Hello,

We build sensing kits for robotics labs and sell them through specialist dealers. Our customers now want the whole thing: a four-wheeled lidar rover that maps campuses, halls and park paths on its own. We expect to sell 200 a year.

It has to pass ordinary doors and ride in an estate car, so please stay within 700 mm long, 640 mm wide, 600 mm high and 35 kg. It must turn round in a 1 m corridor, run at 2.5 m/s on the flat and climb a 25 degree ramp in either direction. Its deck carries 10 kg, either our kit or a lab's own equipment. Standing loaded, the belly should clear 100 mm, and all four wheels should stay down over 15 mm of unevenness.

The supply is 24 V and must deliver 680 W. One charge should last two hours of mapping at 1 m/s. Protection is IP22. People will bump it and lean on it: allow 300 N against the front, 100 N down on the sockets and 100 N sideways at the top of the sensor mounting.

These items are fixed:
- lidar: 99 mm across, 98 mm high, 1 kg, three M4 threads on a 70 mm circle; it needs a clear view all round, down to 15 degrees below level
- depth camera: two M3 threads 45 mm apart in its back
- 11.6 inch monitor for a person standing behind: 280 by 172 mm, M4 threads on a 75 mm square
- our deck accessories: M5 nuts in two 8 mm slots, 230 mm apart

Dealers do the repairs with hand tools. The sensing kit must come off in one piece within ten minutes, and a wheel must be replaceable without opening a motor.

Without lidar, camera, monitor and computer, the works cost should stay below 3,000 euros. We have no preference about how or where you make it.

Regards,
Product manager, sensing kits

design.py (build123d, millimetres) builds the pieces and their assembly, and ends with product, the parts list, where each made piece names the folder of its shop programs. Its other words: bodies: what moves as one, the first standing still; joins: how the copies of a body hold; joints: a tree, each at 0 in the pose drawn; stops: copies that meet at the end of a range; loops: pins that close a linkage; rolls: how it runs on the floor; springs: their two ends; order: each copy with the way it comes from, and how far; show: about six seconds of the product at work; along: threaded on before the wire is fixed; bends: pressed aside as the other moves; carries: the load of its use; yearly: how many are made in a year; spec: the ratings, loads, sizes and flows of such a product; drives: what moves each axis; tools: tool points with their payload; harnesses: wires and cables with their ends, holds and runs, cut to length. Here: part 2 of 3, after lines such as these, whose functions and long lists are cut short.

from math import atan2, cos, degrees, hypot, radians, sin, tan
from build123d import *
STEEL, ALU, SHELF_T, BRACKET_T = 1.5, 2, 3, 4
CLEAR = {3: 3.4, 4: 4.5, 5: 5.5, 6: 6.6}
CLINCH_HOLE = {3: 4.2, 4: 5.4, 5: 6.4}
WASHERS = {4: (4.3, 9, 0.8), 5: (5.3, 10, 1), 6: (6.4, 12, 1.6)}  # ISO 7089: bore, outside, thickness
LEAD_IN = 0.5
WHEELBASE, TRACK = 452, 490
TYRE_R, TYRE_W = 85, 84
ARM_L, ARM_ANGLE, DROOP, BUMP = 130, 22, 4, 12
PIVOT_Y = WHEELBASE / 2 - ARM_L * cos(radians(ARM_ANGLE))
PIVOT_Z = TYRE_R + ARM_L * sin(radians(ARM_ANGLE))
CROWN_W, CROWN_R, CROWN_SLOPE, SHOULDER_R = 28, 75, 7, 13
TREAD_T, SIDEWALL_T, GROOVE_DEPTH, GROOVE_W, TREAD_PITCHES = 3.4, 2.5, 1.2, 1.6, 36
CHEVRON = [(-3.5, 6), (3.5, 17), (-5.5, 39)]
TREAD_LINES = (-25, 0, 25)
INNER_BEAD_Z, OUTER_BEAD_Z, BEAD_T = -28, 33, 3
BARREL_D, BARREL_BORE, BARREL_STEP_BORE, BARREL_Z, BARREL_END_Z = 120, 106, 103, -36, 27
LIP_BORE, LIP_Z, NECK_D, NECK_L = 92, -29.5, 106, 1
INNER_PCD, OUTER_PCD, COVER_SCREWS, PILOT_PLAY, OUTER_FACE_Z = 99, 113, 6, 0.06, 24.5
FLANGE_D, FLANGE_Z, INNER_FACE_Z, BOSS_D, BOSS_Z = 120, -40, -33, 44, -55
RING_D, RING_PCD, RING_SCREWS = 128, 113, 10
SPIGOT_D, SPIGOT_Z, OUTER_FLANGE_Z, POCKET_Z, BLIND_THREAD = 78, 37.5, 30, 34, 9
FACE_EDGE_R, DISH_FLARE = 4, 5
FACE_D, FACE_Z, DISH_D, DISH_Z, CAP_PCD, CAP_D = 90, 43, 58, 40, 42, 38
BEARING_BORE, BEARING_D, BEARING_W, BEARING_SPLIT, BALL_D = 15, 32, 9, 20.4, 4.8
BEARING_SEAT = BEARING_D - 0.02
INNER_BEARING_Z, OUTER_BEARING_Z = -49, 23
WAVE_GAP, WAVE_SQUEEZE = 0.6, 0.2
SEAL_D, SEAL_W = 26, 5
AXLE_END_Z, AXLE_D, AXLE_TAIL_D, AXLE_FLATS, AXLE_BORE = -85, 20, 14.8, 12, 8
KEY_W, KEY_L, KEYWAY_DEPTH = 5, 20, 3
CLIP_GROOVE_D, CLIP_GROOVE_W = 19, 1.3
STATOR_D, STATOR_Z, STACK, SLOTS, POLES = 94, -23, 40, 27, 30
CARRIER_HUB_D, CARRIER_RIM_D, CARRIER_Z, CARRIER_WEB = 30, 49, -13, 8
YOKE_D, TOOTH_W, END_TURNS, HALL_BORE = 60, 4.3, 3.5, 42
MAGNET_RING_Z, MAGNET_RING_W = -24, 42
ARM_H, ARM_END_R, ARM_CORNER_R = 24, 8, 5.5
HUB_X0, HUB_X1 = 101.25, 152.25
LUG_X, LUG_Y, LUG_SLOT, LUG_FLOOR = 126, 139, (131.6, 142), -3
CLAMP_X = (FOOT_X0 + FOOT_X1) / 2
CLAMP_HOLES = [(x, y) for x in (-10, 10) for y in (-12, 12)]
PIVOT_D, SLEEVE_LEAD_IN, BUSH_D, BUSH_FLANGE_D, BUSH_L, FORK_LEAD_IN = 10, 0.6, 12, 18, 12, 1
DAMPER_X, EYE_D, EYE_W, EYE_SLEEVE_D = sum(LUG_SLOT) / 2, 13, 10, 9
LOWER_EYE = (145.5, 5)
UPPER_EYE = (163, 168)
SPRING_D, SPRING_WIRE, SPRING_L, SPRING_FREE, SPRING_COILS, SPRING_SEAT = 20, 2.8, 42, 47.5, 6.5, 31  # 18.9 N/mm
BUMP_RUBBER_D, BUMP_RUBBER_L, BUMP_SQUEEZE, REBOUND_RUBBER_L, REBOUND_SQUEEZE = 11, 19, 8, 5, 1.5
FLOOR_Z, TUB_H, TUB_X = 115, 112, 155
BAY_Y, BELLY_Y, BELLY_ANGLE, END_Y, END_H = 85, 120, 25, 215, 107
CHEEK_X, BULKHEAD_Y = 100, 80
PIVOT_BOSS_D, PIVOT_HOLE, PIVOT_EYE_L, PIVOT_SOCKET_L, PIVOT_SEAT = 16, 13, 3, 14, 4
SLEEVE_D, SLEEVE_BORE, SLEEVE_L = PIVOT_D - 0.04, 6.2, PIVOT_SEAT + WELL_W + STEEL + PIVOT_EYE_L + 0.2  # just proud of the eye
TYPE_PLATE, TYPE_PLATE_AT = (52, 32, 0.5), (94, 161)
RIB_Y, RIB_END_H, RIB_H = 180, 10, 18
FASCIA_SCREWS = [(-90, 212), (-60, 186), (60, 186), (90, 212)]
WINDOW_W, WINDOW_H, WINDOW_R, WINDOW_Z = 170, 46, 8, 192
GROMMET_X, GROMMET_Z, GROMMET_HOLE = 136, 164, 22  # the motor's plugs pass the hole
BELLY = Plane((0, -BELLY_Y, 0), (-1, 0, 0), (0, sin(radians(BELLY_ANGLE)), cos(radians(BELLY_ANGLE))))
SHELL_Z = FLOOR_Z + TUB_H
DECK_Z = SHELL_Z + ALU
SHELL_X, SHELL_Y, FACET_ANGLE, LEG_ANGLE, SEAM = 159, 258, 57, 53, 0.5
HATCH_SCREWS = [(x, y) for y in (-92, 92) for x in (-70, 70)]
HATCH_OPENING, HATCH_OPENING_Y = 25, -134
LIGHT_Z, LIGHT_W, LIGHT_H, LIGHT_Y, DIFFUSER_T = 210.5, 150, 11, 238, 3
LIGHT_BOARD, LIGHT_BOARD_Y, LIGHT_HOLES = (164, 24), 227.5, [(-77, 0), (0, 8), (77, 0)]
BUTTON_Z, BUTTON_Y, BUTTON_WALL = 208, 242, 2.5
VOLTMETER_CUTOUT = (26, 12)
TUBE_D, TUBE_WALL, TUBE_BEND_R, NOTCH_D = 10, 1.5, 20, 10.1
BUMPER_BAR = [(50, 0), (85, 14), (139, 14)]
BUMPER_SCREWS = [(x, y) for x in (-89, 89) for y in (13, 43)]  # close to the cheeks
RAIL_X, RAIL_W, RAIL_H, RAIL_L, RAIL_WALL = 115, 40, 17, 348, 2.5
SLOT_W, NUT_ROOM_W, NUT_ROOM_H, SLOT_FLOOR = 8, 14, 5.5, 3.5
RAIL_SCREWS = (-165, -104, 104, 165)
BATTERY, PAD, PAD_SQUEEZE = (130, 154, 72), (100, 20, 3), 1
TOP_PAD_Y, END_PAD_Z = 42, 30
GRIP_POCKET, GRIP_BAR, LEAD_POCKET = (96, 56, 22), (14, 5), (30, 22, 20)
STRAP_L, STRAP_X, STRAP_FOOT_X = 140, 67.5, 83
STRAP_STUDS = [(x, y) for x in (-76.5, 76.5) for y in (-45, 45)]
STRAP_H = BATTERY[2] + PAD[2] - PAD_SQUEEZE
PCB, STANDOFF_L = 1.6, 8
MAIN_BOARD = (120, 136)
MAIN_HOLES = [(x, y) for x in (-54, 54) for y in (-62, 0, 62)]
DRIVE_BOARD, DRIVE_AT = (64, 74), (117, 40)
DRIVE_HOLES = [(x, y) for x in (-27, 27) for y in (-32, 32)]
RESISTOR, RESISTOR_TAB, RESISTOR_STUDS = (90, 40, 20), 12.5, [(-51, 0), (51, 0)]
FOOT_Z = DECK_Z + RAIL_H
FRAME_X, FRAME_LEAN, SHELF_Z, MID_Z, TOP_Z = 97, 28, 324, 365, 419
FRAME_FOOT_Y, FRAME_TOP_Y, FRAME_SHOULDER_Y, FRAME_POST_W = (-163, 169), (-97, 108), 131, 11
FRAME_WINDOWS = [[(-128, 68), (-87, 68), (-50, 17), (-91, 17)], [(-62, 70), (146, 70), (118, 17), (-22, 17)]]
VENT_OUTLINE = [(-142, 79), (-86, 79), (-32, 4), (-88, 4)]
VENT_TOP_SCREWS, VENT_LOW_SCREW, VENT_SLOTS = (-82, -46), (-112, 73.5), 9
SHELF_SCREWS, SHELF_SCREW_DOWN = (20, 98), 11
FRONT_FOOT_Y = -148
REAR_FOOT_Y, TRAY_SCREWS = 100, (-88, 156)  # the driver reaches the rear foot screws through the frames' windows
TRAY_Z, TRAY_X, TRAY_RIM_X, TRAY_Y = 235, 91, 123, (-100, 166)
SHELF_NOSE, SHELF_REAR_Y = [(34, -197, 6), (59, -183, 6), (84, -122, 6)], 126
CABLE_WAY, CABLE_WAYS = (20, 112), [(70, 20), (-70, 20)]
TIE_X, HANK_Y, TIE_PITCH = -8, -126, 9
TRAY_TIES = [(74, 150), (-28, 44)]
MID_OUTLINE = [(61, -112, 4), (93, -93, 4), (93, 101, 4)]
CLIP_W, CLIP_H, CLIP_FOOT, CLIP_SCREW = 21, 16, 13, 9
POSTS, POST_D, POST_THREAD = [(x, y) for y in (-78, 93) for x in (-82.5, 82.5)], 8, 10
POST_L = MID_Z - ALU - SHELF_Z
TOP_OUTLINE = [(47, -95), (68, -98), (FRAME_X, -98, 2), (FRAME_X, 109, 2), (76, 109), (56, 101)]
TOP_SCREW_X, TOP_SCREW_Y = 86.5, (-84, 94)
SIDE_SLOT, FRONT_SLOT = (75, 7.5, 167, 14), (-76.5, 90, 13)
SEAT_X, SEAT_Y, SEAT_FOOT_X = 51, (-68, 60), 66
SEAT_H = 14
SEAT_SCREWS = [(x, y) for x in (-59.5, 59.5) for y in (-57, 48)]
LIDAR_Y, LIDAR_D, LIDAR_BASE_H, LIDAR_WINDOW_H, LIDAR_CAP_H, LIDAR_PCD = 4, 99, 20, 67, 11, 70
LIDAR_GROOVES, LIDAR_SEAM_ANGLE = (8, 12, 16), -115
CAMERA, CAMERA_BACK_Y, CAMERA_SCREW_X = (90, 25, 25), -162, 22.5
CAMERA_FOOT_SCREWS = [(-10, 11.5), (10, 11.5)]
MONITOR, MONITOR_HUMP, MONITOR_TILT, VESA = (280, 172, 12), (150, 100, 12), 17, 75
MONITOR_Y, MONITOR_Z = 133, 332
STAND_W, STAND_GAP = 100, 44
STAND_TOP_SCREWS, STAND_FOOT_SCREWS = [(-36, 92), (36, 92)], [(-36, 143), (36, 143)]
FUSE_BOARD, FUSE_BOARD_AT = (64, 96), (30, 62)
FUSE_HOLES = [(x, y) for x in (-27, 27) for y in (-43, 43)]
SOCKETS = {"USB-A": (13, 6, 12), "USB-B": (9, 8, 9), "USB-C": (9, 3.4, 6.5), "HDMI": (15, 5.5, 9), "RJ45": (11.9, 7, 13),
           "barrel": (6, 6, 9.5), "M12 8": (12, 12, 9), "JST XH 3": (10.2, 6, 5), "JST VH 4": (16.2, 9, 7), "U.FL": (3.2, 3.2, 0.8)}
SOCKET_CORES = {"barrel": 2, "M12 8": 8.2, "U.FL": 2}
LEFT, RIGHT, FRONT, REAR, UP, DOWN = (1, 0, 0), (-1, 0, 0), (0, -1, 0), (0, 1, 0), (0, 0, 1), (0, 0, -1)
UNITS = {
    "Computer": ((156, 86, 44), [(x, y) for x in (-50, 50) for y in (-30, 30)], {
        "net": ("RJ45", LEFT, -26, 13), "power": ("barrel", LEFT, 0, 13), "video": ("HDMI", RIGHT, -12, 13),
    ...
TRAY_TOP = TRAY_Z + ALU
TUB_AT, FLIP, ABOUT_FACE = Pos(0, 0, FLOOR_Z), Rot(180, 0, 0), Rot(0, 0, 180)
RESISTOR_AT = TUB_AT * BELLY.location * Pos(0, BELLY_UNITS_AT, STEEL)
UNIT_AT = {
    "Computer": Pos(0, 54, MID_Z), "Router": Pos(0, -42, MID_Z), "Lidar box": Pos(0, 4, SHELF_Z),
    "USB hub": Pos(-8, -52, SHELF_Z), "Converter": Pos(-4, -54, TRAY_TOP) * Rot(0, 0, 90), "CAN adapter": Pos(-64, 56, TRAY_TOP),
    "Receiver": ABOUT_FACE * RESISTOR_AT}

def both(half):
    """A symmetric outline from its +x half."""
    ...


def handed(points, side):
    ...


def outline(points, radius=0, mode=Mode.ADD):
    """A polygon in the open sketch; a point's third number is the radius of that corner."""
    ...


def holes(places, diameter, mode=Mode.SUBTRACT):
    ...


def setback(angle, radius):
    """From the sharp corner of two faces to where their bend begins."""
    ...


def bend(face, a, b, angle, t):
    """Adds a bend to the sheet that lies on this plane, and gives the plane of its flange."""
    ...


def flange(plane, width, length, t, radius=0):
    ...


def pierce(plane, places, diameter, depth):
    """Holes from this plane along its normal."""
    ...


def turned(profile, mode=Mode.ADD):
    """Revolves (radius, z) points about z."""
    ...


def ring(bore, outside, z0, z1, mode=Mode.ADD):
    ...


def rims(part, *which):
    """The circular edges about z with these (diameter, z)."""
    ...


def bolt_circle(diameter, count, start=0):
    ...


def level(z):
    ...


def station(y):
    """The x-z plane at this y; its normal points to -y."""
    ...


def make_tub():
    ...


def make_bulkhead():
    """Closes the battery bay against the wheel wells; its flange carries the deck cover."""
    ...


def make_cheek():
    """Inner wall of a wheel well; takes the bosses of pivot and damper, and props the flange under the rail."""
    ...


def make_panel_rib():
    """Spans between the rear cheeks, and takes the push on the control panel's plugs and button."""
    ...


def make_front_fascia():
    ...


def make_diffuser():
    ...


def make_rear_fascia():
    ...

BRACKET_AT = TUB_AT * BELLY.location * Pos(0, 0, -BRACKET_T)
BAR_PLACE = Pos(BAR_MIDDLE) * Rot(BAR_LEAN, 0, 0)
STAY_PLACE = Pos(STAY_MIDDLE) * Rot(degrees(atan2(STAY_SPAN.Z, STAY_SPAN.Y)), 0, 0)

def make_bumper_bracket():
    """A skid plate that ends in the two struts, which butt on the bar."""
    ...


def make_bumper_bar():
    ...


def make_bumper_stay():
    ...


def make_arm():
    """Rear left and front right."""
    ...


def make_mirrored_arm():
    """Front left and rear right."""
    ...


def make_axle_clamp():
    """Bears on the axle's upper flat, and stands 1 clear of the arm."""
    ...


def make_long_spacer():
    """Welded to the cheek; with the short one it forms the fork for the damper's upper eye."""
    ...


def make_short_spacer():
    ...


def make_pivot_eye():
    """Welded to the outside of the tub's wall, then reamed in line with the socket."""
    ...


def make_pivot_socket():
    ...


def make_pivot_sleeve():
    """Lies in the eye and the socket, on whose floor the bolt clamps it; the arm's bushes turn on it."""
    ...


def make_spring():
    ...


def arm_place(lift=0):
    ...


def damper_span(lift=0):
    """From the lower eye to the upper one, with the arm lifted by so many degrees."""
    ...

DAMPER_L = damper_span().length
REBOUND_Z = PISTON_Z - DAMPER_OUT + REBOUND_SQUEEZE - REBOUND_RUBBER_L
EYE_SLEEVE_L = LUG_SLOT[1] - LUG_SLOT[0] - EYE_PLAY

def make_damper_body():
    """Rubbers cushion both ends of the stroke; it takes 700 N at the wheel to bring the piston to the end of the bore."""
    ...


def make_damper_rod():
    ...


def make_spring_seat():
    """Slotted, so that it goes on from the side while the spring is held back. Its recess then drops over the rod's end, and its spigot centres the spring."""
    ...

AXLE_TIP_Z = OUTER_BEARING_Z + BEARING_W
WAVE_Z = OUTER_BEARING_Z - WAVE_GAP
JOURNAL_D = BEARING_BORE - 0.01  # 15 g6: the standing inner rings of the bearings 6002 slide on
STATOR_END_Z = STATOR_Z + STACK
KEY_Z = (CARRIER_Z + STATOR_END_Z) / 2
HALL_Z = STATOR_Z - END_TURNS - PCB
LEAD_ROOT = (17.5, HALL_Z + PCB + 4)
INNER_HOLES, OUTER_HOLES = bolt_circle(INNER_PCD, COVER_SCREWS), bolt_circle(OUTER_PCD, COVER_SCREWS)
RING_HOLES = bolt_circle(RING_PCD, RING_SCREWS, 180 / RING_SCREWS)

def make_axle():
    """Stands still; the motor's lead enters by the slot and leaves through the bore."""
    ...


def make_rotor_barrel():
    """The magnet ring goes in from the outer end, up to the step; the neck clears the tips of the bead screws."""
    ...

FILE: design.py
def make_inner_cover():
    with BuildPart() as cover:
        ring(SEAL_D, BOSS_D, BOSS_Z, FLANGE_Z)
        ring(SEAL_D, FLANGE_D, FLANGE_Z, BARREL_Z)
        ring(SEAL_D, LIP_BORE - PILOT_PLAY, BARREL_Z, INNER_FACE_Z)
        ring(0, BEARING_SEAT, INNER_BEARING_Z, INNER_FACE_Z, Mode.SUBTRACT)  # 32 N7, for bearing 6002
        chamfer(rims(cover, (BOSS_D, BOSS_Z), (SEAL_D, INNER_BEARING_Z), (FLANGE_D, FLANGE_Z), (BEARING_SEAT, INNER_FACE_Z),
                     (LIP_BORE - PILOT_PLAY, INNER_FACE_Z)), LEAD_IN)
        pierce(level(FLANGE_Z), INNER_HOLES, CLEAR[3], BARREL_Z - FLANGE_Z)
        pierce(level(FLANGE_Z), RING_HOLES, 3, BARREL_Z - FLANGE_Z)
    return cover.part


def make_bead_ring():
    """Backs the tyre's inner bead against the side load of a skid turn."""
    with BuildPart() as bead_ring:
        ring(NECK_D, RING_D, 0, ALU)
        pierce(Plane.XY, RING_HOLES, CLEAR[3], ALU)
    return bead_ring.part


def make_outer_cover():
    with BuildPart() as cover:
        ring(0, BOSS_D, OUTER_BEARING_Z, OUTER_FACE_Z)
        ring(0, BARREL_BORE - PILOT_PLAY, OUTER_FACE_Z, BARREL_END_Z)
        ring(0, BARREL_D, BARREL_END_Z, OUTER_FLANGE_Z)
        ring(0, FACE_D, OUTER_FLANGE_Z, OUTER_BEAD_Z)
        ring(0, SPIGOT_D - PILOT_PLAY, OUTER_BEAD_Z, SPIGOT_Z)
        ring(0, BEARING_SEAT, OUTER_BEARING_Z, AXLE_TIP_Z, Mode.SUBTRACT)  # 32 N7, for bearing 6002
        ring(0, SEAL_D, AXLE_TIP_Z, POCKET_Z, Mode.SUBTRACT)
        chamfer(rims(cover, (BARREL_BORE - PILOT_PLAY, OUTER_FACE_Z), (BEARING_SEAT, OUTER_BEARING_Z),
                     (BARREL_D, OUTER_FLANGE_Z), (SPIGOT_D - PILOT_PLAY, SPIGOT_Z)), LEAD_IN)
        pierce(level(BARREL_END_Z), OUTER_HOLES, CLEAR[3], 10)
        pierce(level(SPIGOT_Z), bolt_circle(CAP_PCD, 3), 4, -BLIND_THREAD)
    return cover.part


FACE_BACK_Z = OUTER_BEAD_Z + BEAD_T - 0.5


def make_wheel_face():
    """Squeezes the tyre's outer bead against the cover."""
    with BuildPart() as face:
        turned([(0, SPIGOT_Z), (SPIGOT_D / 2, SPIGOT_Z), (SPIGOT_D / 2, FACE_BACK_Z), (FACE_D / 2, FACE_BACK_Z), (FACE_D / 2, FACE_Z, FACE_EDGE_R),
                (DISH_D / 2 + DISH_FLARE, FACE_Z), (DISH_D / 2, DISH_Z), (0, DISH_Z)])
        ring(0, SEAL_D, SPIGOT_Z, DISH_Z, Mode.SUBTRACT)
        pierce(level(SPIGOT_Z), bolt_circle(CAP_PCD, 3), CLEAR[4], 10)
    return face.part


def make_hub_cap():
    with BuildPart() as cap:
        with BuildSketch() as lobes:
            Circle(CAP_D / 2)
            holes(bolt_circle(CAP_PCD, 3), 12, Mode.ADD)
            fillet([v for v in lobes.vertices() if abs(hypot(v.X, v.Y) - CAP_D / 2) < 0.01], 5)
            holes(bolt_circle(CAP_PCD, 3), CLEAR[4])
        extrude(amount=ALU)
    return cap.part


def tread_radius(z):
    return TYRE_R - max(abs(z) - CROWN_W / 2, 0) * tan(radians(CROWN_SLOPE))


def tyre_arch(side=0, tread=0):
    """Shoulders and crown, so far inside the sidewalls and the tread."""
    half = [(CROWN_W / 2, CROWN_R), (TYRE_W / 2 - side, SHOULDER_R - side)]
    return [(tread_radius(z) - tread, z, radius) for z, radius in sorted(both(half))]


def tyre_room():
    half, lip = TYRE_W / 2 - SIDEWALL_T, BARREL_D / 2 + SIDEWALL_T
    return [(BARREL_D / 2, INNER_BEAD_Z), (lip, INNER_BEAD_Z, 1), (lip, -34, 2), (66.5, -half, 2), *tyre_arch(SIDEWALL_T, TREAD_T),
            (60, half, 12), (53, half - 2)]


def make_tyre():
    half, bead = TYRE_W / 2, OUTER_BEAD_Z + BEAD_T
    with BuildPart() as groove:
        with BuildSketch(Plane.YZ.offset(TYRE_R - 12)):
            for way in (1, -1):
                outline([*[(way * y, way * z) for y, z in CHEVRON], *[(way * (y + GROOVE_W), way * z) for y, z in reversed(CHEVRON)]])
        extrude(amount=14)
        with BuildSketch(Plane.XZ):
            outline([(0, -half), *[p[:2] for p in tyre_arch(0, GROOVE_DEPTH)], (0, half)])
        extrude(amount=10, both=True, mode=Mode.SUBTRACT)
    with BuildPart() as tyre:
        turned([(FLANGE_D / 2, FLANGE_Z), (RING_D / 2 + 0.5, FLANGE_Z), (RING_D / 2 + 2, -half, 2), *tyre_arch(), (59.5, half, 14),
                (FACE_D / 2 + 1.5, bead + 2.5), (FACE_D / 2 + 0.5, bead), (SPIGOT_D / 2, bead), (SPIGOT_D / 2, OUTER_BEAD_Z),
                (FACE_D / 2 + 2, OUTER_BEAD_Z), (FACE_D / 2 + 3.5, bead), *reversed(tyre_room())])
        for z in TREAD_LINES:
            ring(2 * (tread_radius(z) - 1), 2 * TYRE_R + 2, z - 0.6, z + 0.6, Mode.SUBTRACT)
        with PolarLocations(0, TREAD_PITCHES, 180 / TREAD_PITCHES):
            add(groove.part, mode=Mode.SUBTRACT)
    return tyre.part


def make_tyre_insert():
    """A ring of firm foam, folded in through the tyre's bore, carries the load in place of air."""
    with BuildPart() as insert:
        turned(tyre_room())
        ring(0, BARREL_D, -TYRE_W, TYRE_W, Mode.SUBTRACT)
    return insert.part


def make_stator():
    """A laminated ring on an aluminium carrier, which is keyed to the axle."""
    with BuildPart() as stator:
        with BuildSketch(level(STATOR_Z)):
            Circle(STATOR_D / 2)
            Circle(STATOR_D / 2 - 2, mode=Mode.SUBTRACT)
            with PolarLocations(STATOR_D / 2, SLOTS, 180 / SLOTS):
                Rectangle(6, 3, mode=Mode.SUBTRACT)
            with PolarLocations((YOKE_D + STATOR_D) / 4 - 1, SLOTS):
                Rectangle((STATOR_D - YOKE_D) / 2, TOOTH_W)
            Circle(YOKE_D / 2)
            Circle(AXLE_D / 2, mode=Mode.SUBTRACT)
            with Locations((AXLE_D / 2, 0)):
                Rectangle(4.6, KEY_W + 0.04, mode=Mode.SUBTRACT)
        extrude(amount=STACK)
        ring(0, CARRIER_RIM_D, STATOR_Z, CARRIER_Z, Mode.SUBTRACT)
        ring(CARRIER_HUB_D, CARRIER_RIM_D, CARRIER_Z, KEY_Z - CARRIER_WEB / 2, Mode.SUBTRACT)
        ring(CARRIER_HUB_D, CARRIER_RIM_D, KEY_Z + CARRIER_WEB / 2, STATOR_END_Z, Mode.SUBTRACT)
    return stator.part


def make_winding():
    """Ten turns of 1.5 mm2 on each tooth, in star, with a thermistor among them."""
    with BuildPart() as coil:
        with BuildSketch(level(STATOR_Z + STACK / 2)):
            outline([(r, y) for y, r in both([(r * tan(radians(180 / SLOTS)) - 0.15, r) for r in (YOKE_D / 2 + 0.5, STATOR_D / 2 - 2.5)])])
        extrude(amount=STACK / 2 + END_TURNS - 0.5, both=True)
        fillet([e for ends in coil.edges().group_by(Axis.Z)[::2] for e in ends.sort_by(SortBy.LENGTH)[2:]], 2.5)
        with Locations((0, 0, STATOR_Z + STACK / 2)):
            Box(STATOR_D, TOOTH_W, STACK, mode=Mode.SUBTRACT)
    with BuildPart() as winding:
        with PolarLocations(0, SLOTS):
            add(coil.part)
        ring(YOKE_D - 2, YOKE_D + 8, STATOR_Z - END_TURNS, STATOR_Z - 1.5)
    return winding.part


def make_hall_board():
    """Three Hall latches reach into every third slot; the lead starts at the sloping block in the carrier's hollow."""
    x, z = LEAD_ROOT
    with BuildPart() as board:
        ring(HALL_BORE, STATOR_D - 0.4, HALL_Z, HALL_Z + PCB)
        with BuildSketch(level(HALL_Z + PCB)):
            with PolarLocations(STATOR_D / 2 - 1.2, 3, 180 / SLOTS, 9 * 360 / SLOTS):
                Rectangle(1.5, 2.8)
        extrude(amount=END_TURNS + 4)
        with BuildSketch(Plane.XZ):
            outline([(x - 4, z + 4), (x + 4, z - 4), (x + 6, z - 4), (x + 6, z + 4)])
        extrude(amount=6, both=True)
    return board.part


def make_magnet_ring():
    with BuildPart() as rotor:
        ring(BARREL_BORE - 5, BARREL_BORE - 0.1, MAGNET_RING_Z, MAGNET_RING_Z + MAGNET_RING_W)
        with BuildSketch(level(STATOR_Z)):
            with PolarLocations(STATOR_D / 2 + 2.1, POLES):
                Rectangle(3, 8.8)
        extrude(amount=STACK)
    return rotor.part


# Battery mounting and circuit boards

def hat(half_top, height, half_foot, length, t):
    """A hat section along y, with its feet on z = 0 and the underside of its top at this height."""
    flat, leg = half_top - 2 * t, height - 3 * t
    with BuildSketch(level(height)) as top:
        Rectangle(2 * flat, length)
    extrude(top.sketch, t)
    for side in (1, -1):
        wall = bend(level(height), (side * flat, side * length / 2), (side * flat, -side * length / 2), -90, t)
        flange(wall, length, leg, t)
        flange(bend(wall, (-length / 2, leg), (length / 2, leg), 90, t), length, half_foot - half_top - t, t, 3)


def make_battery_strap():
    with BuildPart() as strap:
        hat(STRAP_X, STRAP_H, STRAP_FOOT_X, STRAP_L, STEEL)
        pierce(Plane.XY, STRAP_STUDS, CLEAR[4], STEEL)
        pierce(level(STRAP_H), MAIN_HOLES, CLINCH_HOLE[3], STEEL)
    return strap.part


def make_battery_pad():
    with BuildPart() as pad:
        with BuildSketch():
            RectangleRounded(*PAD[:2], 4)
        extrude(amount=PAD[2])
    return pad.part


def bare_board(size, screws):
    with BuildPart() as board:
        with BuildSketch():
            Rectangle(*size)
            holes(screws, 3.2)
        extrude(amount=PCB)
    return board.part


def make_main_board():
    return bare_board(MAIN_BOARD, MAIN_HOLES)


def make_drive_board():
    return bare_board(DRIVE_BOARD, DRIVE_HOLES)


def make_light_board():
    return bare_board(LIGHT_BOARD, LIGHT_HOLES)


def make_fuse_board():
    return bare_board(FUSE_BOARD, FUSE_HOLES)


# Tower

def frame_slope(side, z=SHELF_Z):
    """The outside of a side frame's leaning panel, from its upper corner: y runs down the slope, z outward."""
    return Plane((side * FRAME_X, 0, z), (0, -side, 0), (side * cos(radians(FRAME_LEAN)), 0, sin(radians(FRAME_LEAN))))


SLOPE_SCREWS = [(y, SHELF_SCREW_DOWN) for y in (*VENT_TOP_SCREWS, *SHELF_SCREWS)]


def make_left_frame():
    t, rise, (y0, y1), (top0, top1) = ALU, SHELF_Z - FOOT_Z, FRAME_FOOT_Y, FRAME_TOP_Y
    heel = FRAME_X + rise * tan(radians(FRAME_LEAN)) - setback(90 + FRAME_LEAN, 2 * t)
    kink, low = setback(FRAME_LEAN, t), rise / cos(radians(FRAME_LEAN)) - setback(90 + FRAME_LEAN, 2 * t)
    slope, cage_h, span = frame_slope(1, rise), TOP_Z - 3 * t - SHELF_Z - kink, top1 - top0
    with BuildPart() as frame:
        with BuildSketch():
            outline([(RAIL_X - RAIL_W / 2, y0, 5), (heel, y0), (heel, y1), (RAIL_X - RAIL_W / 2, y1, 5)])
            holes([(RAIL_X, y) for y in (FRONT_FOOT_Y, REAR_FOOT_Y)], CLEAR[5])
            holes([(RAIL_X, y) for y in TRAY_SCREWS], CLEAR[3])
        extrude(amount=t)
        panel = bend(Plane.XY, (heel, y1), (heel, y0), 90 + FRAME_LEAN, t)
        with BuildSketch(slope):
            outline(handed([(y0, low), (y1, low), (FRAME_SHOULDER_Y, kink + 2, 4), (top1, kink + 2), (top1, kink), (top0, kink)], -1))
            for window in FRAME_WINDOWS:
                outline(handed(window, -1), 3, Mode.SUBTRACT)
            holes(handed(SLOPE_SCREWS, -1), CLEAR[3])
            holes(handed([VENT_LOW_SCREW], -1), CLINCH_HOLE[3])
        extrude(amount=-t)
        middle = (y0 + y1) / 2
        cage = bend(panel, (middle - top1, low - kink), (middle - top0, low - kink), -FRAME_LEAN, t)
        with BuildSketch(cage):  # the two upper posts and their head rail
            with Locations((0, cage_h / 2)):
                Rectangle(span, cage_h)
                RectangleRounded(span - 2 * FRAME_POST_W, cage_h - 14, 4, mode=Mode.SUBTRACT)
        extrude(amount=t)
        flange(bend(cage, (-span / 2, cage_h), (span / 2, cage_h), 90, t), span, 12, t, 2)
        pierce(level(TOP_Z - 2 * t - FOOT_Z), [(TOP_SCREW_X, y) for y in TOP_SCREW_Y], CLINCH_HOLE[3], t)
    return frame.part


def make_right_frame():
    original = make_left_frame()
    with BuildPart() as frame:
        mirror(original, Plane.YZ)
    return frame.part


def make_vent_panel():
    (low_y, low), _, _, (top_y, top) = VENT_OUTLINE
    with BuildPart() as panel:
        with BuildSketch():
            outline(VENT_OUTLINE, 3)
            holes([*SLOPE_SCREWS[:2], VENT_LOW_SCREW], CLEAR[3])
            with Locations((-94, 51)):
                with GridLocations(5, 0, VENT_SLOTS, 1):
                    SlotOverall(28, 2, rotation=degrees(atan2(top - low, top_y - low_y)), mode=Mode.SUBTRACT)
        extrude(amount=ALU)
    return panel.part


def unit_screws(*names):
    return [tuple((UNIT_AT[name] * Pos(x, y)).position)[:2] for name in names for x, y in UNITS[name][1]]


def make_tray():
    """Hangs between the rails on the feet of the side frames; the heads of its screws lie in the rails' slots."""
    t, (y0, y1) = ALU, TRAY_Y
    flat, leg, length = TRAY_X - 2 * t, FOOT_Z - TRAY_Z - 2 * t, y1 - y0
    with BuildPart() as tray:
        with BuildSketch():
            outline(both([(flat, y0), (flat, y1)]))
            holes([*unit_screws("Converter", "CAN adapter"), *STAND_FOOT_SCREWS], CLEAR[3])
            with Locations(FUSE_BOARD_AT):
                holes(FUSE_HOLES, CLINCH_HOLE[3])
            with Locations(*TRAY_TIES):
                with GridLocations(TIE_PITCH, 0, 2, 1):
                    SlotOverall(8, 3, rotation=90, mode=Mode.SUBTRACT)
        extrude(amount=t)
        for a, b in (((flat, y1), (flat, y0)), ((-flat, y0), (-flat, y1))):
            wall = bend(Plane.XY, a, b, 90, t)
            flange(wall, length, leg, t)
            flange(bend(wall, (-length / 2, leg), (length / 2, leg), -90, t), length, TRAY_RIM_X - TRAY_X - t, t, 3)
        pierce(Plane.XY, both([(RAIL_X, REAR_FOOT_Y)]), CLEAR[5], RAIL_H)
        pierce(Plane.XY, both([(RAIL_X, y) for y in TRAY_SCREWS]), CLINCH_HOLE[3], RAIL_H)
    return tray.part


def make_lower_shelf():
    t, y0, y1 = SHELF_T, FRAME_TOP_Y[0], SHELF_REAR_Y
    flat = FRAME_X - ALU / cos(radians(FRAME_LEAN)) - setback(90 - FRAME_LEAN, 2 * t)
    with BuildPart() as shelf:
        with BuildSketch():
            outline(both([*SHELF_NOSE, (flat, y0), (flat, y1)]))
            holes(POSTS, CLEAR[4])
            holes([*unit_screws("Lidar box", "USB hub"), *[(x, CAMERA_BACK_Y + y) for x, y in CAMERA_FOOT_SCREWS]], CLEAR[3])
            with Locations(*CABLE_WAYS):
                RectangleRounded(*CABLE_WAY, WINDOW_R, mode=Mode.SUBTRACT)
            with Locations((TIE_X, HANK_Y + TIE_PITCH / 2)):  # slots for the ties round the spare cable
                with GridLocations(0, TIE_PITCH, 1, 5):
                    SlotOverall(8, 3, mode=Mode.SUBTRACT)
        extrude(amount=t)
        for side, a, b in ((1, (flat, y1), (flat, y0)), (-1, (-flat, y0), (-flat, y1))):
            flange(bend(Plane.XY, a, b, FRAME_LEAN - 90, t), y1 - y0, 14, t, 3)
            pierce(frame_slope(side, t), handed(SLOPE_SCREWS, -side), CLINCH_HOLE[3], -2 * t)
    return shelf.part


CLIP_AT = UNIT_AT["Router"] * Pos(0, -UNITS["Router"][0][1] / 2) * ABOUT_FACE


def make_router_clip():
    with BuildPart() as clip:
        with BuildSketch():
            outline(both([(CLIP_W / 2, 2 * STEEL), (CLIP_W / 2, CLIP_FOOT, 5)]))
            holes([(0, CLIP_SCREW)], CLEAR[3])
        extrude(amount=STEEL)
        flange(bend(Plane.XY, (CLIP_W / 2, 2 * STEEL), (-CLIP_W / 2, 2 * STEEL), 90, STEEL), CLIP_W, CLIP_H - 2 * STEEL, STEEL, 1)
    return clip.part


def make_middle_shelf():
    with BuildPart() as shelf:
        with BuildSketch():
            outline(both(MID_OUTLINE))
            holes(POSTS, CLEAR[4])
            holes([*unit_screws("Computer", "Router"), (0, CLIP_AT.position.Y - CLIP_SCREW)], CLEAR[3])
            with Locations((0, -95)):
                SlotOverall(116, 16, mode=Mode.SUBTRACT)
            with Locations(*both([(SIDE_SLOT[0], 8)])):
                SlotOverall(146, SIDE_SLOT[3], rotation=90, mode=Mode.SUBTRACT)
        extrude(amount=ALU)
    return shelf.part


def make_post():
    with BuildPart() as post:
        ring(0, POST_D, 0, POST_L)
        chamfer(post.edges().filter_by(GeomType.CIRCLE), LEAD_IN)
        pierce(Plane.XY, [(0, 0)], 4, POST_THREAD)
        pierce(level(POST_L), [(0, 0)], 4, -POST_THREAD)
    return post.part


def make_top_plate():
    with BuildPart() as plate:
        with BuildSketch():
            outline(both(TOP_OUTLINE))
            with Locations(*both([SIDE_SLOT[:2]])):
                SlotOverall(*SIDE_SLOT[2:], rotation=90, mode=Mode.SUBTRACT)
            with Locations((0, FRONT_SLOT[0])):
                SlotOverall(*FRONT_SLOT[1:], mode=Mode.SUBTRACT)
            holes([(0, -89)], CLEAR[4])
            holes([*both([(TOP_SCREW_X, y) for y in TOP_SCREW_Y]), *STAND_TOP_SCREWS], CLEAR[3])
            holes(SEAT_SCREWS, CLINCH_HOLE[4])
        extrude(amount=ALU)
    return plate.part


SEAT_MIDDLE = sum(SEAT_Y) / 2


def make_lidar_seat():
    with BuildPart() as seat:
        hat(SEAT_X, SEAT_H - ALU, SEAT_FOOT_X, SEAT_Y[1] - SEAT_Y[0], ALU)
        pierce(Plane.XY, [(x, y - SEAT_MIDDLE) for x, y in SEAT_SCREWS], CLEAR[4], ALU)
        pierce(Plane.XY, [(x, y + LIDAR_Y - SEAT_MIDDLE) for x, y in bolt_circle(LIDAR_PCD, 3, 30)], CLEAR[4], SEAT_H)
    return seat.part


def make_camera_bracket():
    """Two M3 holes 45 apart, as on the back of the depth camera."""
    half = CAMERA_SCREW_X + 6
    with BuildPart() as bracket:
        with BuildSketch():
            outline(both([(half, 2 * ALU), (half, 17, 3)]))
            holes(CAMERA_FOOT_SCREWS, CLINCH_HOLE[3])
        extrude(amount=ALU)
        flange(bend(Plane.XY, (half, 2 * ALU), (-half, 2 * ALU), 90, ALU), 2 * half, 14, ALU, 3)
        pierce(station(ALU), both([(CAMERA_SCREW_X, CAMERA[2] / 2 + 1)]), CLEAR[3], ALU)
    return bracket.part


MONITOR_BACK = Plane((0, 0, 0), RIGHT, (0, cos(radians(MONITOR_TILT)), sin(radians(MONITOR_TILT))))


def make_monitor_stand():
    """VESA 75; spans from the tray to the top plate."""
    t, half, gap, lean = ALU, STAND_W / 2, STAND_GAP / 2, cos(radians(MONITOR_TILT))
    top = (TOP_Z - t - MONITOR_Z) / lean - setback(90 - MONITOR_TILT, 2 * t)
    low = (TRAY_TOP - MONITOR_Z) / lean + setback(90 + MONITOR_TILT, 2 * t)
    web = MONITOR_BACK.offset(-t)
    with BuildPart() as stand:
        with BuildSketch(web):
            outline(both([(half, low), (half, top), (gap, top), (gap, 10, 8)]))
            with GridLocations(VESA, VESA, 2, 2):
                Circle(CLEAR[4] / 2, mode=Mode.SUBTRACT)
        extrude(amount=t)
        for a, b in ((-half, -gap), (gap, half)):
            flange(bend(web, (a, top), (b, top), MONITOR_TILT - 90, t), b - a, 19, t, 3)
        flange(bend(web, (half, low), (-half, low), -90 - MONITOR_TILT, t), STAND_W, 21, t, 3)
        for z, screws in ((TOP_Z - 2 * t, STAND_TOP_SCREWS), (TRAY_TOP, STAND_FOOT_SCREWS)):
            pierce(level(z - MONITOR_Z), [(x, y - MONITOR_Y) for x, y in screws], CLINCH_HOLE[3], t)
    return stand.part


# Bought units

def socket_plane(size, face, along, height):
    """The mouth of a socket in a side of a case; z points out."""
    x, y = (face[0] * size[0] / 2, along) if face[0] else (along, face[1] * size[1] / 2)
    return Plane((x, y, height), Vector(UP).cross(Vector(face)), face)


def cut_socket(plane, kind):
    width, height, depth = SOCKETS[kind]
    with BuildSketch(plane) as mouth:
        if kind in SOCKET_CORES:
            Circle(width / 2)
            Circle(SOCKET_CORES[kind] / 2, mode=Mode.SUBTRACT)
        else:
            Rectangle(width, height)
    extrude(mouth.sketch, -depth, mode=Mode.SUBTRACT)


def make_unit(name, radius=3, fins=0, vents=0):
    size, screws, sockets = UNITS[name]
    with BuildPart() as unit:
        with BuildSketch():
            RectangleRounded(*size[:2], radius)
        extrude(amount=size[2])
        if fins:
            with BuildSketch(level(size[2])):
                with GridLocations(0, 5, 1, fins):
                    Rectangle(size[0], 3)
            extrude(amount=-9, mode=Mode.SUBTRACT)
        else:
            fillet(unit.edges().group_by(Axis.Z)[-1], radius / 2)
        if vents:
            with Locations(*[socket_plane(size, face, 0, size[2] - 18) for face in (LEFT, RIGHT)]):
                Box(4 * vents + 2, 14, 1, mode=Mode.SUBTRACT)
                with GridLocations(4, 0, vents, 1):
                    Box(2, 11, 5, mode=Mode.SUBTRACT)
        pierce(Plane.XY, screws, 3, 6)
        for kind, *place in sockets.values():
            cut_socket(socket_plane(size, *place), kind)
    return unit.part


def make_lidar_base():
    with BuildPart() as base:
        turned([(0, 0), (LIDAR_D / 2, 0, 1), (LIDAR_D / 2, LIDAR_BASE_H), (6, LIDAR_BASE_H), (6, LIDAR_BASE_H + 30), (0, LIDAR_BASE_H + 30)])
        for z in LIDAR_GROOVES:
            ring(LIDAR_D - 1, LIDAR_D + 1, z, z + SEAM, Mode.SUBTRACT)
        with PolarLocations(LIDAR_D / 2, 1, LIDAR_SEAM_ANGLE):
            Box(1.4, SEAM, 3 * LIDAR_BASE_H, mode=Mode.SUBTRACT)
        with Locations((0, LIDAR_D / 2, LIDAR_BASE_H / 2)):  # cable outlet
            Cylinder(5.5, 12, rotation=(90, 0, 0))
        pierce(Plane.XY, bolt_circle(LIDAR_PCD, 3, 30), 4, 9)
    return base.part


def make_lidar_window():
    with BuildPart() as window:
        ring(LIDAR_D - 6, LIDAR_D - 1, LIDAR_BASE_H, LIDAR_BASE_H + LIDAR_WINDOW_H)
    return window.part


def make_lidar_cap():
    z = LIDAR_BASE_H + LIDAR_WINDOW_H
    with BuildPart() as cap:
        turned([(0, z), (LIDAR_D / 2, z), (LIDAR_D / 2, z + LIDAR_CAP_H, 2), (0, z + LIDAR_CAP_H)])
    return cap.part


def make_lidar_rotor():
    """The spinning head, with its sending and receiving lens."""
    middle = LIDAR_BASE_H + LIDAR_WINDOW_H / 2
    with BuildPart() as rotor:
        ring(12.1, LIDAR_D - 14, LIDAR_BASE_H + 0.2, LIDAR_BASE_H + LIDAR_WINDOW_H - 0.2)
        with Locations((0, -LIDAR_D / 2, middle)):
            Box(LIDAR_D, 40, 50, mode=Mode.SUBTRACT)
        pierce(station(23 - LIDAR_D / 2), both([(14, middle)]), 24, 5)
    return rotor.part


CAMERA_SOCKET = socket_plane(CAMERA, RIGHT, -9, 0)


def make_camera():
    """Origin in the middle of its back."""
    width, depth, height = CAMERA
    with BuildPart() as camera:
        with BuildSketch(Plane.XZ):
            SlotOverall(width, height)
        extrude(amount=depth)
        fillet(camera.edges().group_by(Axis.Y)[-1], 3)
        with BuildSketch(station(-depth)):
            SlotOverall(width - 4, height - 4)
        extrude(amount=-1.5, mode=Mode.SUBTRACT)
        with Locations((0, -7, height / 2)):  # vents
            with GridLocations(3.4, 0, 18, 1):
                Box(1.6, 5, 3, mode=Mode.SUBTRACT)
        pierce(Plane.XZ, both([(CAMERA_SCREW_X, 0)]), 3, 5)
        pierce(level(-height / 2), [(0, -depth / 2)], 6.35, 7)  # 1/4-20 tripod socket
        cut_socket(CAMERA_SOCKET, "USB-C")
    return camera.part


def make_camera_glass():
    width, depth, height = CAMERA
    with BuildPart() as glass:
        with BuildSketch(station(-depth)):
            SlotOverall(width - 4, height - 4)
        extrude(amount=-1.5)
        pierce(station(-depth), [(x, 0) for x in (-32, -11, 18, 32)], 8, -0.4)
    return glass.part


MONITOR_SOCKETS = {"video": ("HDMI", LEFT, 36, 6), "power": ("barrel", RIGHT, 10, 6)}


def make_monitor():
    """Origin in the middle of the VESA face; the screen looks along z."""
    width, height, depth = MONITOR
    with BuildPart() as monitor:
        with BuildSketch():
            RectangleRounded(*MONITOR_HUMP[:2], 4)
        extrude(amount=MONITOR_HUMP[2])
        with BuildSketch(level(MONITOR_HUMP[2])):
            RectangleRounded(width, height, 3)
        extrude(amount=depth)
        with Locations((0, 4, MONITOR_HUMP[2] + depth)):  # 11.6 inch screen inside its bezel
            Box(257, 145, 1.6, mode=Mode.SUBTRACT)
        pierce(Plane.XY, both([(VESA / 2, -VESA / 2), (VESA / 2, VESA / 2)]), 4, 8)
        for kind, *place in MONITOR_SOCKETS.values():
            cut_socket(socket_plane(MONITOR_HUMP, *place), kind)
    return monitor.part


def make_battery():
    """The case has a sunk handle, and a pocket in which the lead bends up while the pack is lowered or lifted."""
    hanging = (Align.CENTER, Align.CENTER, Align.MAX)
    with BuildPart() as battery:
        Box(*BATTERY, align=(Align.CENTER, Align.CENTER, Align.MIN))
        fillet(battery.edges(), 3)
        with Locations((0, 0, BATTERY[2])):
            Box(*GRIP_POCKET, align=hanging, mode=Mode.SUBTRACT)
            Box(GRIP_POCKET[0], *GRIP_BAR, align=hanging)
        with Locations((0, (BATTERY[1] - LEAD_POCKET[1]) / 2, BATTERY[2])):
            Box(*LEAD_POCKET, align=hanging, mode=Mode.SUBTRACT)
    return battery.part


def make_brake_resistor():
    length, width, height = RESISTOR
    with BuildPart() as resistor:
        with BuildSketch(Plane.YZ):
            outline(both([(width / 2, 0), (width / 2, height, 4)]))
        extrude(amount=length / 2, both=True)
        with BuildSketch():
            RectangleRounded(length + 2 * RESISTOR_TAB, width - 6, 3)
            holes(RESISTOR_STUDS, CLEAR[4])
        extrude(amount=STEEL)
    return resistor.part


def make_type_plate():
    with BuildPart() as plate:
        with BuildSketch():
            RectangleRounded(*TYPE_PLATE[:2], 3)
        extrude(amount=TYPE_PLATE[2])
    return plate.part


BUTTON_DEPTH, SOCKET_DEPTH, METER_DEPTH = 22, 12, 8


def make_button():
    """For a 16 mm panel hole."""
    with BuildPart() as button:
        turned([(0, -BUTTON_DEPTH), (7, -BUTTON_DEPTH), (7, -15), (8, -15), (8, 0), (9.5, 0), (9, 2), (6.5, 2), (6.5, 3.5, 1), (0, 3.5)])
    return button.part


def make_round_socket():
    """GX16, for a 16 mm panel hole."""
    with BuildPart() as socket:
        turned([(0, -SOCKET_DEPTH), (6, -SOCKET_DEPTH), (6, -8), (8, -8), (8, 0), (9.5, 0), (9.5, 1.5), (8, 1.5), (8, 7), (6.5, 7), (6.5, 0), (0, 0)])
    return socket.part


def make_socket_cap():
    """Stretched over the collar of the GX16 socket."""
    with BuildPart() as cap:
        turned([(7.8, 1.5), (9.5, 1.5), (9.5, 9, 1.5), (0, 9), (0, 7), (7.8, 7)])
    return cap.part


PLUG_Z, PLUG_REACH = 17, 20


def make_tower_plug():
    with BuildPart() as plug:
        turned([(0, 0), (6.4, 0), (6.4, 7), (8, 7), (8, 2), (9.5, 2), (9.5, 10), (7.5, 10), (7.5, PLUG_Z + 7, 3), (0, PLUG_Z + 7)])
        with BuildSketch(Plane.XZ):
            holes([(0, PLUG_Z)], 10, Mode.ADD)
        extrude(amount=-PLUG_REACH)
    return plug.part


def make_voltmeter():
    width, height = VOLTMETER_CUTOUT
    with BuildPart() as meter:
        with BuildSketch(Plane.XZ):  # the case has a barb at each end
            outline(both([(width / 2 - 0.2, -METER_DEPTH), (width / 2 + 0.7, -ALU - 0.2), (width / 2 - 0.2, -ALU - 0.2), (width / 2 - 0.2, 0)]))
        extrude(amount=height / 2 - 0.2, both=True)
        Box(width + 3, height + 3, 1.5, align=(Align.CENTER, Align.CENTER, Align.MIN))
    return meter.part


# Standard parts

def hex_socket(top, across, depth):
    with BuildSketch(level(top)) as key:
        RegularPolygon(across / 2, 6, major_radius=False)
    extrude(key.sketch, -depth, mode=Mode.SUBTRACT)


def shank(d, length):
    return [(0, -length), (0.38 * d, -length), (d / 2, 0.12 * d - length)]


def make_button_screw(d, length):
    head, key = 1.9 * d, {3: 2, 4: 2.5, 5: 3, 6: 4}[d]
    with BuildPart() as screw:
        with BuildSketch(Plane.XZ):
            with BuildLine():
                Polyline((0.39 * d, 0.55 * d), (0, 0.55 * d), *shank(d, length), (d / 2, 0), (head / 2, 0), (head / 2, 0.08 * d))
                RadiusArc((0.39 * d, 0.55 * d), (head / 2, 0.08 * d), 1.1 * d)
            make_face()
        revolve(axis=Axis.Z)
        hex_socket(0.55 * d, key, 0.35 * d)
    return screw.part


def make_cap_screw(d, length):
    head, key = {3: (5.5, 2.5), 4: (7, 3), 6: (10, 5)}[d]
    with BuildPart() as screw:
        turned([*shank(d, length), (d / 2, 0), (head / 2, 0), (head / 2, 0.9 * d), (head / 2 - 0.08 * d, d), (0, d)])
        hex_socket(d, key, 0.55 * d)
    return screw.part


def make_tapping_screw():
    with BuildPart() as screw:
        turned([(0, -9.5), (0.3, -9.5), (1.45, -7.2), (1.45, 0), (2.75, 0), (2.75, 1.4), (1.8, 2.4), (0, 2.4)])
    return screw.part


def make_nut(d, across, height, collar=0):
    with BuildPart() as nut:
        with BuildSketch():
            RegularPolygon(across / 2, 6, major_radius=False)
            Circle(d / 2, mode=Mode.SUBTRACT)
        extrude(amount=height)
        if collar:
            ring(d, across - 1, height, height + collar)
    return nut.part


def make_clinch_nut(d):
    body, height = {3: (6.3, 1.5), 4: (7.9, 2), 5: (8.7, 2)}[d]
    with BuildPart() as nut:
        ring(d, CLINCH_HOLE[d], -0.9, 0)
        ring(d, body, 0, height)
    return nut.part


def make_sleeve(bore, outside, z0, z1):
    """Standoffs, studs, inserts, washers, seals, rubbers and eye sleeves."""
    with BuildPart() as sleeve:
        ring(bore, outside, z0, z1)
    return sleeve.part


def make_washer(d):
    bore, outside, thickness = WASHERS[d]
    return make_sleeve(bore, outside, 0, thickness)


def ball_track(play, mode):
    with Locations((0, 0, BEARING_W / 2)):
        Torus((BEARING_BORE + BEARING_D) / 4, BALL_D / 2 + play, mode=mode)


def make_bearing_inner_ring():
    with BuildPart() as race:
        ring(BEARING_BORE, BEARING_SPLIT, 0, BEARING_W)
        ball_track(0, Mode.ADD)
    return race.part


def make_bearing_outer_ring():
    with BuildPart() as race:
        ring(BEARING_SPLIT + 0.1, BEARING_D, 0, BEARING_W)
        ball_track(0.05, Mode.SUBTRACT)
    return race.part


def make_slot_nut():
    with BuildPart() as nut:
        with BuildSketch(Plane.XZ):
            outline(both([(NUT_ROOM_W / 2 - 0.5, -5), (NUT_ROOM_W / 2 - 0.5, 0), (SLOT_W / 2 - 0.2, 0), (SLOT_W / 2 - 0.2, 1.5)]))
        extrude(amount=8, both=True)
        pierce(level(-5), [(0, 0)], 5, 7)
    return nut.part

def make_bush():
    """As pressed in."""
    with BuildPart() as bush:
        ring(PIVOT_D + 0.05, BUSH_D, 1 - BUSH_L, 0)
        ring(PIVOT_D + 0.05, BUSH_FLANGE_D, 0, 1)
    return bush.part


def make_key():
    with BuildPart() as key:
        with BuildSketch(Plane.YZ):
            SlotOverall(KEY_L, KEY_W, rotation=90)
        extrude(amount=KEY_W)
    return key.part


def make_circlip():
    with BuildPart() as clip:
        ring(CLIP_GROOVE_D, 24, 0, 1.2)
        with Locations((-CLIP_GROOVE_D / 2, 0)):
            Box(8, 3, 4, mode=Mode.SUBTRACT)
    return clip.part


def make_grommet():
    bore, neck, lip = 2.75, GROMMET_HOLE / 2, GROMMET_HOLE / 2 + 2
    with BuildPart() as grommet:
        turned([(bore, -2.5), (lip, -2.5, 1.5), (lip, 0), (neck, 0), (neck, STEEL), (lip, STEEL), (lip, STEEL + 2.5, 1.5), (bore, STEEL + 2.5)])
    return grommet.part


def make_deck_plug():
    """A blind grommet; with it out, a finger lifts the deck cover."""
    neck, lip = HATCH_OPENING / 2, HATCH_OPENING / 2 + 2
    with BuildPart() as plug:
        turned([(0, 1), (neck - 2, 1), (neck - 2, -2.5), (lip, -2.5, 1.5), (lip, 0), (neck, 0), (neck, ALU), (lip, ALU),
                (lip, ALU + 2, 1.5), (0, ALU + 2)])
    return plug.part


def make_edge_guard(width, height, t):
    """A rubber channel round a window that cables pass."""
    with BuildPart() as guard:
        with BuildSketch(level(-1), level(t)):
            RectangleRounded(width + 4, height + 4, WINDOW_R + 2)
        extrude(amount=1)
        with BuildSketch():
            RectangleRounded(width, height, WINDOW_R)
        extrude(amount=t)
        with BuildSketch(level(-1)):
            RectangleRounded(width - 2, height - 2, WINDOW_R - 1)
        extrude(amount=t + 2, mode=Mode.SUBTRACT)
    return guard.part


def make_tube_plug():
    bore = TUBE_D / 2 - TUBE_WALL + 0.04
    with BuildPart() as plug:
        turned([(0, -8), (bore, -8), (bore, 0), (TUBE_D / 2, 0), (TUBE_D / 2, 2.5, 2), (0, 2.5)])
    return plug.part


# Places

CORNERS = {"front left": (1, -1), "front right": (-1, -1), "rear left": (1, 1), "rear right": (-1, 1)}


def facing(end):
    return Location() if end > 0 else ABOUT_FACE


def outward(x, y, z, base=Location()):
    """At each corner, the place that is (x, y, z) at the rear left, with its z pointing to the wheel."""
    return [facing(sy) * base * Plane((sx * sy * x, y, z), UP, (sx * sy, 0, 0)).location for sx, sy in CORNERS.values()]


def spots(base, places, z=0, turn=Location()):
    return [base * Pos(x, y, z) * turn for x, y in places]


ARMS = [facing(sy) * arm_place() for _, sy in CORNERS.values()]
HUBS = outward(TRACK / 2, ARM_L, 0, arm_place())
CLAMPS = [arm * Pos(sx * sy * CLAMP_X, ARM_L) for arm, (sx, sy) in zip(ARMS, CORNERS.values())]
DAMPERS = [facing(sy) * Plane(Vector(sx * sy * DAMPER_X, *UPPER_EYE) - damper_span(), LEFT, damper_span()).location for sx, sy in CORNERS.values()]
DRIVES = [Pos(sx * DRIVE_AT[0], sy * DRIVE_AT[1], FLOOR_Z) * facing(sy) for sx, sy in CORNERS.values()]
FLOOR_AT, DECK_AT, HERE = Pos(0, 0, FLOOR_Z + STEEL), Pos(0, 0, DECK_Z), Location()
BELLY_AT = TUB_AT * BELLY.location
MAIN_AT, FUSE_AT = FLOOR_AT * Pos(0, 0, STRAP_H), Pos(*FUSE_BOARD_AT, TRAY_Z)
LIGHT_AT = Plane((0, PCB - LIGHT_BOARD_Y, LIGHT_Z), LEFT, FRONT).location
STOP_AT = Plane((0, BUTTON_Y, BUTTON_Z), LEFT, REAR).location
LIDAR_AT = Pos(0, LIDAR_Y, TOP_Z + SEAT_H)
CAMERA_BRACKET_AT = Pos(0, CAMERA_BACK_Y, SHELF_Z)
CAMERA_AT = CAMERA_BRACKET_AT * Pos(0, 0, CAMERA[2] / 2 + 1)
MONITOR_AT = Pos(0, MONITOR_Y, MONITOR_Z) * MONITOR_BACK.location
STANDOFFS = [p for base, screws in (*[(d, DRIVE_HOLES) for d in DRIVES], (MAIN_AT, MAIN_HOLES), (FUSE_AT, FUSE_HOLES)) for p in spots(base, screws)]
FASCIA_SPOTS = [p for end in (-1, 1) for p in spots(facing(end) * station(END_Y).location, FASCIA_SCREWS)]
SHEET_UNDER = {"Receiver": STEEL, "Lidar box": SHELF_T, "USB hub": SHELF_T}
RAIL_SPOTS = [(side * RAIL_X, y) for side in (1, -1) for y in RAIL_SCREWS]
FOOT_SPOTS = [(side * RAIL_X, y) for y in (REAR_FOOT_Y, FRONT_FOOT_Y) for side in (1, -1)]
FEET = [*spots(HERE, FOOT_SPOTS[:2], FOOT_Z + 2 * ALU), *spots(HERE, FOOT_SPOTS[2:], FOOT_Z + ALU)]
TRAY_SPOTS = both([(RAIL_X, y) for y in TRAY_SCREWS])
PIVOT_ENDS = outward(CHEEK_X - PIVOT_SEAT + SLEEVE_L, PIVOT_Y, PIVOT_Z)


def on_slopes(places, z, turn=HERE):
    return [p for side in (1, -1) for p in spots(frame_slope(side).location, handed(places, -side), z, turn)]


def turned_over(side, t):
    """The left copy of a flat piece is the right one turned over."""
    return Pos(0, 0, t) * Rot(0, 180, 0) if side > 0 else HERE


if __name__ == "__main__":
    def placed(piece, places):
        return [place * piece for place in places]

    m3x6, m3x8, m4x8 = make_button_screw(3, 6), make_button_screw(3, 8), make_button_screw(4, 8)
    clinch3, clinch4 = make_clinch_nut(3), make_clinch_nut(4)
    bearings = [hub * Pos(0, 0, z) for hub in HUBS for z in (INNER_BEARING_Z, OUTER_BEARING_Z)]
    assembly = Compound(children=[
        TUB_AT * make_tub(),  # Tub-1
        *placed(make_bulkhead(), [facing(end) * FLOOR_AT * Pos(0, BULKHEAD_Y) for end in (-1, 1)]),  # Bulkhead
        *placed(make_cheek(), [facing(sy) * TUB_AT * Plane.YZ.offset(sx * sy * (CHEEK_X - STEEL / 2) - STEEL / 2).location for sx, sy in CORNERS.values()]),  # Cheek
        Pos(0, 0, SHELL_Z) * station(RIB_Y + STEEL).location * make_panel_rib(),  # Panel rib-1
        *placed(make_pivot_eye(), outward(TUB_X, PIVOT_Y, PIVOT_Z)),  # Pivot eye
        *placed(make_pivot_socket(), [p * FLIP for p in outward(CHEEK_X - STEEL, PIVOT_Y, PIVOT_Z)]),  # Pivot socket
        *placed(make_long_spacer(), outward(CHEEK_X, *UPPER_EYE)),  # Long spacer
        *placed(make_short_spacer(), [p * FLIP for p in outward(TUB_X - STEEL, *UPPER_EYE)]),  # Short spacer
        Plane.YZ.offset(TUB_X).location * Pos(TYPE_PLATE_AT) * make_type_plate(),  # Type plate-1
        *placed(clinch4, spots(HERE, RAIL_SPOTS, SHELL_Z - STEEL, FLIP)),  # Rail nut
        *placed(make_sleeve(0, 4, 0, 10), spots(TUB_AT, STRAP_STUDS)),  # Strap stud
        *placed(make_sleeve(0, 4, 0, 10), spots(RESISTOR_AT, RESISTOR_STUDS, -STEEL)),  # Resistor stud
        *placed(clinch3, spots(HERE, HATCH_SCREWS, SHELL_Z - STEEL, FLIP)),  # Deck nut
        *placed(make_clinch_nut(5), spots(BELLY_AT, BUMPER_SCREWS, STEEL)),  # Bumper nut
        *placed(make_sleeve(3, CLINCH_HOLE[3], 0, STANDOFF_L), STANDOFFS),  # Standoff
        *placed(make_grommet(), [Plane((sx * GROMMET_X, sy * BULKHEAD_Y, GROMMET_Z), LEFT, (0, sy, 0)).location for sx, sy in CORNERS.values()]),  # Grommet
        *placed(make_edge_guard(WINDOW_W, WINDOW_H, STEEL), [facing(end) * Pos(0, 0, WINDOW_Z) * station(-BULKHEAD_Y).location for end in (1, -1)]),  # Bulkhead edge guard
        *placed(make_arm(), ARMS[1:3]),  # Arm
        *placed(make_mirrored_arm(), ARMS[::3]),  # Mirrored arm
        *placed(make_bush(), [p * q for p in outward(0, PIVOT_Y, PIVOT_Z) for q in (Pos(0, 0, HUB_X0) * FLIP, Pos(0, 0, HUB_X1))]),  # Pivot bush
        *placed(make_pivot_sleeve(), outward(CHEEK_X - PIVOT_SEAT, PIVOT_Y, PIVOT_Z)),  # Pivot sleeve
        *placed(make_washer(6), PIVOT_ENDS),  # Pivot washer
        *placed(make_cap_screw(6, 70), [p * Pos(0, 0, WASHERS[6][2]) for p in PIVOT_ENDS]),  # Pivot bolt
        *placed(make_damper_body(), DAMPERS),  # Damper body
        *placed(make_damper_rod(), DAMPERS),  # Damper rod
        *placed(make_sleeve(6.1, EYE_SLEEVE_D, -EYE_SLEEVE_L / 2, EYE_SLEEVE_L / 2), [p * Pos(0, 0, z) * Rot(0, 90, 0) for p in DAMPERS for z in (0, DAMPER_L)]),  # Eye sleeve
        *placed(make_spring(), [p * Pos(0, 0, SPRING_SEAT) for p in DAMPERS]),  # Spring
        *placed(make_spring_seat(), [p * Pos(0, 0, SPRING_SEAT) for p in DAMPERS]),  # Spring seat
        *placed(make_sleeve(5, BUMP_RUBBER_D, 0, BUMP_RUBBER_L), [p * Pos(0, 0, SPRING_SEAT) for p in DAMPERS]),  # Bump rubber
        *placed(make_sleeve(5.6, 9.4, 0, REBOUND_RUBBER_L), [p * Pos(0, 0, REBOUND_Z) for p in DAMPERS]),  # Rebound rubber
        *placed(make_cap_screw(6, 35), outward(TUB_X, *UPPER_EYE)),  # Upper damper bolt
        *placed(make_button_screw(6, 25), [p * FLIP for p in outward(LUG_X, *LOWER_EYE, arm_place())]),  # Lower damper bolt
        *placed(make_axle_clamp(), CLAMPS),  # Axle clamp
        *placed(make_button_screw(5, 20), [p for clamp in CLAMPS for p in spots(clamp, CLAMP_HOLES, ARM_H / 2)]),  # Clamp screw
        *placed(make_axle(), HUBS),  # Axle
        *placed(make_key(), [hub * Pos(AXLE_D / 2 - KEYWAY_DEPTH, 0, KEY_Z) for hub in HUBS]),  # Key
        *placed(make_stator(), HUBS),  # Stator
        *placed(make_winding(), HUBS),  # Winding
        *placed(make_hall_board(), HUBS),  # Hall encoder
        *placed(make_circlip(), [hub * Pos(0, 0, STATOR_END_Z) for hub in HUBS]),  # Circlip
        *placed(make_sleeve(15.3, AXLE_D, 0, WAVE_GAP + WAVE_SQUEEZE), [hub * Pos(0, 0, WAVE_Z) for hub in HUBS]),  # Wave washer
        *placed(make_bearing_inner_ring(), bearings),  # Bearing inner ring
        *placed(make_bearing_outer_ring(), bearings),  # Bearing outer ring
        *placed(make_sleeve(JOURNAL_D, SEAL_D, 0, SEAL_W), [hub * Pos(0, 0, BOSS_Z + LEAD_IN) for hub in HUBS]),  # Shaft seal
        *placed(make_magnet_ring(), HUBS),  # Magnet rotor
        *placed(make_rotor_barrel(), HUBS),  # Rotor barrel
        *placed(make_inner_cover(), HUBS),  # Inner cover
        *placed(make_outer_cover(), HUBS),  # Outer cover
        *placed(make_cap_screw(3, 10), [p for hub in HUBS for p in spots(hub, INNER_HOLES, FLANGE_Z, FLIP)]),  # Inner cover screw
        *placed(m3x8, [p for hub in HUBS for p in spots(hub, OUTER_HOLES, OUTER_FLANGE_Z)]),  # Outer cover screw
        *placed(make_bead_ring(), [hub * Pos(0, 0, FLANGE_Z - ALU) for hub in HUBS]),  # Bead ring
        *placed(m3x6, [p for hub in HUBS for p in spots(hub, RING_HOLES, FLANGE_Z - ALU, FLIP)]),  # Bead screw
        *placed(make_tyre_insert(), HUBS),  # Tyre insert
        *placed(make_tyre(), HUBS),  # Tyre
        *placed(make_wheel_face(), HUBS),  # Wheel face
        *placed(make_hub_cap(), [hub * Pos(0, 0, DISH_Z) for hub in HUBS]),  # Hub cap
        *placed(make_button_screw(4, 12), [p for hub in HUBS for p in spots(hub, bolt_circle(CAP_PCD, 3), DISH_Z + ALU)]),  # Hub screw
        FLOOR_AT * make_battery(),  # Battery-1
        *placed(make_battery_pad(), [facing(end) * FLOOR_AT * p for p in (Pos(0, TOP_PAD_Y, STRAP_H - PAD[2]), Pos(0, 0, END_PAD_Z) * station(BULKHEAD_Y).location) for end in (-1, 1)]),  # Battery pad
        FLOOR_AT * make_battery_strap(),  # Battery strap-1
        *placed(make_nut(4, 7, 3.2, 1.8), spots(FLOOR_AT, STRAP_STUDS, STEEL)),  # Strap nut
        *placed(make_drive_board(), [p * Pos(0, 0, STANDOFF_L) for p in DRIVES]),  # Drive board
        MAIN_AT * Pos(0, 0, STANDOFF_L) * make_main_board(),  # Main board-1
        FUSE_AT * Pos(0, 0, STANDOFF_L) * make_fuse_board(),  # Fuse board-1
        *placed(m3x6, [p * Pos(0, 0, STANDOFF_L + PCB) for p in STANDOFFS]),  # Board screw
        UNIT_AT["Receiver"] * make_unit("Receiver"),  # Receiver-1
        RESISTOR_AT * make_brake_resistor(),  # Brake resistor-1
        *placed(make_nut(4, 7, 3.2), spots(RESISTOR_AT, RESISTOR_STUDS, STEEL)),  # Resistor nut
        BRACKET_AT * make_bumper_bracket(),  # Bumper bracket-1
        BAR_PLACE * make_bumper_bar(),  # Bumper bar-1
        STAY_PLACE * make_bumper_stay(),  # Bumper stay-1
        *placed(make_tube_plug(), [BAR_PLACE * Pos(side * BUMPER_BAR[-1][0], BUMPER_BAR[-1][1]) * Rot(0, side * 90, 0) for side in (1, -1)]),  # Tube plug
        *placed(make_button_screw(5, 10), spots(BRACKET_AT, BUMPER_SCREWS, 0, FLIP)),  # Bumper screw
        ABOUT_FACE * make_front_fascia(),  # Front fascia-1
        Pos(0, 0, LIGHT_Z) * station(-LIGHT_Y).location * make_diffuser(),  # Diffuser-1
        LIGHT_AT * make_light_board(),  # Light board-1
        *placed(make_tapping_screw(), spots(LIGHT_AT, LIGHT_HOLES, 0, FLIP)),  # Light screw
        HERE * make_rear_fascia(),  # Rear fascia-1
        *placed(make_sleeve(4, 5, -6, 0), FASCIA_SPOTS),  # Fascia insert
        *placed(m4x8, [p * Pos(0, 0, STEEL) for p in FASCIA_SPOTS]),  # Fascia screw
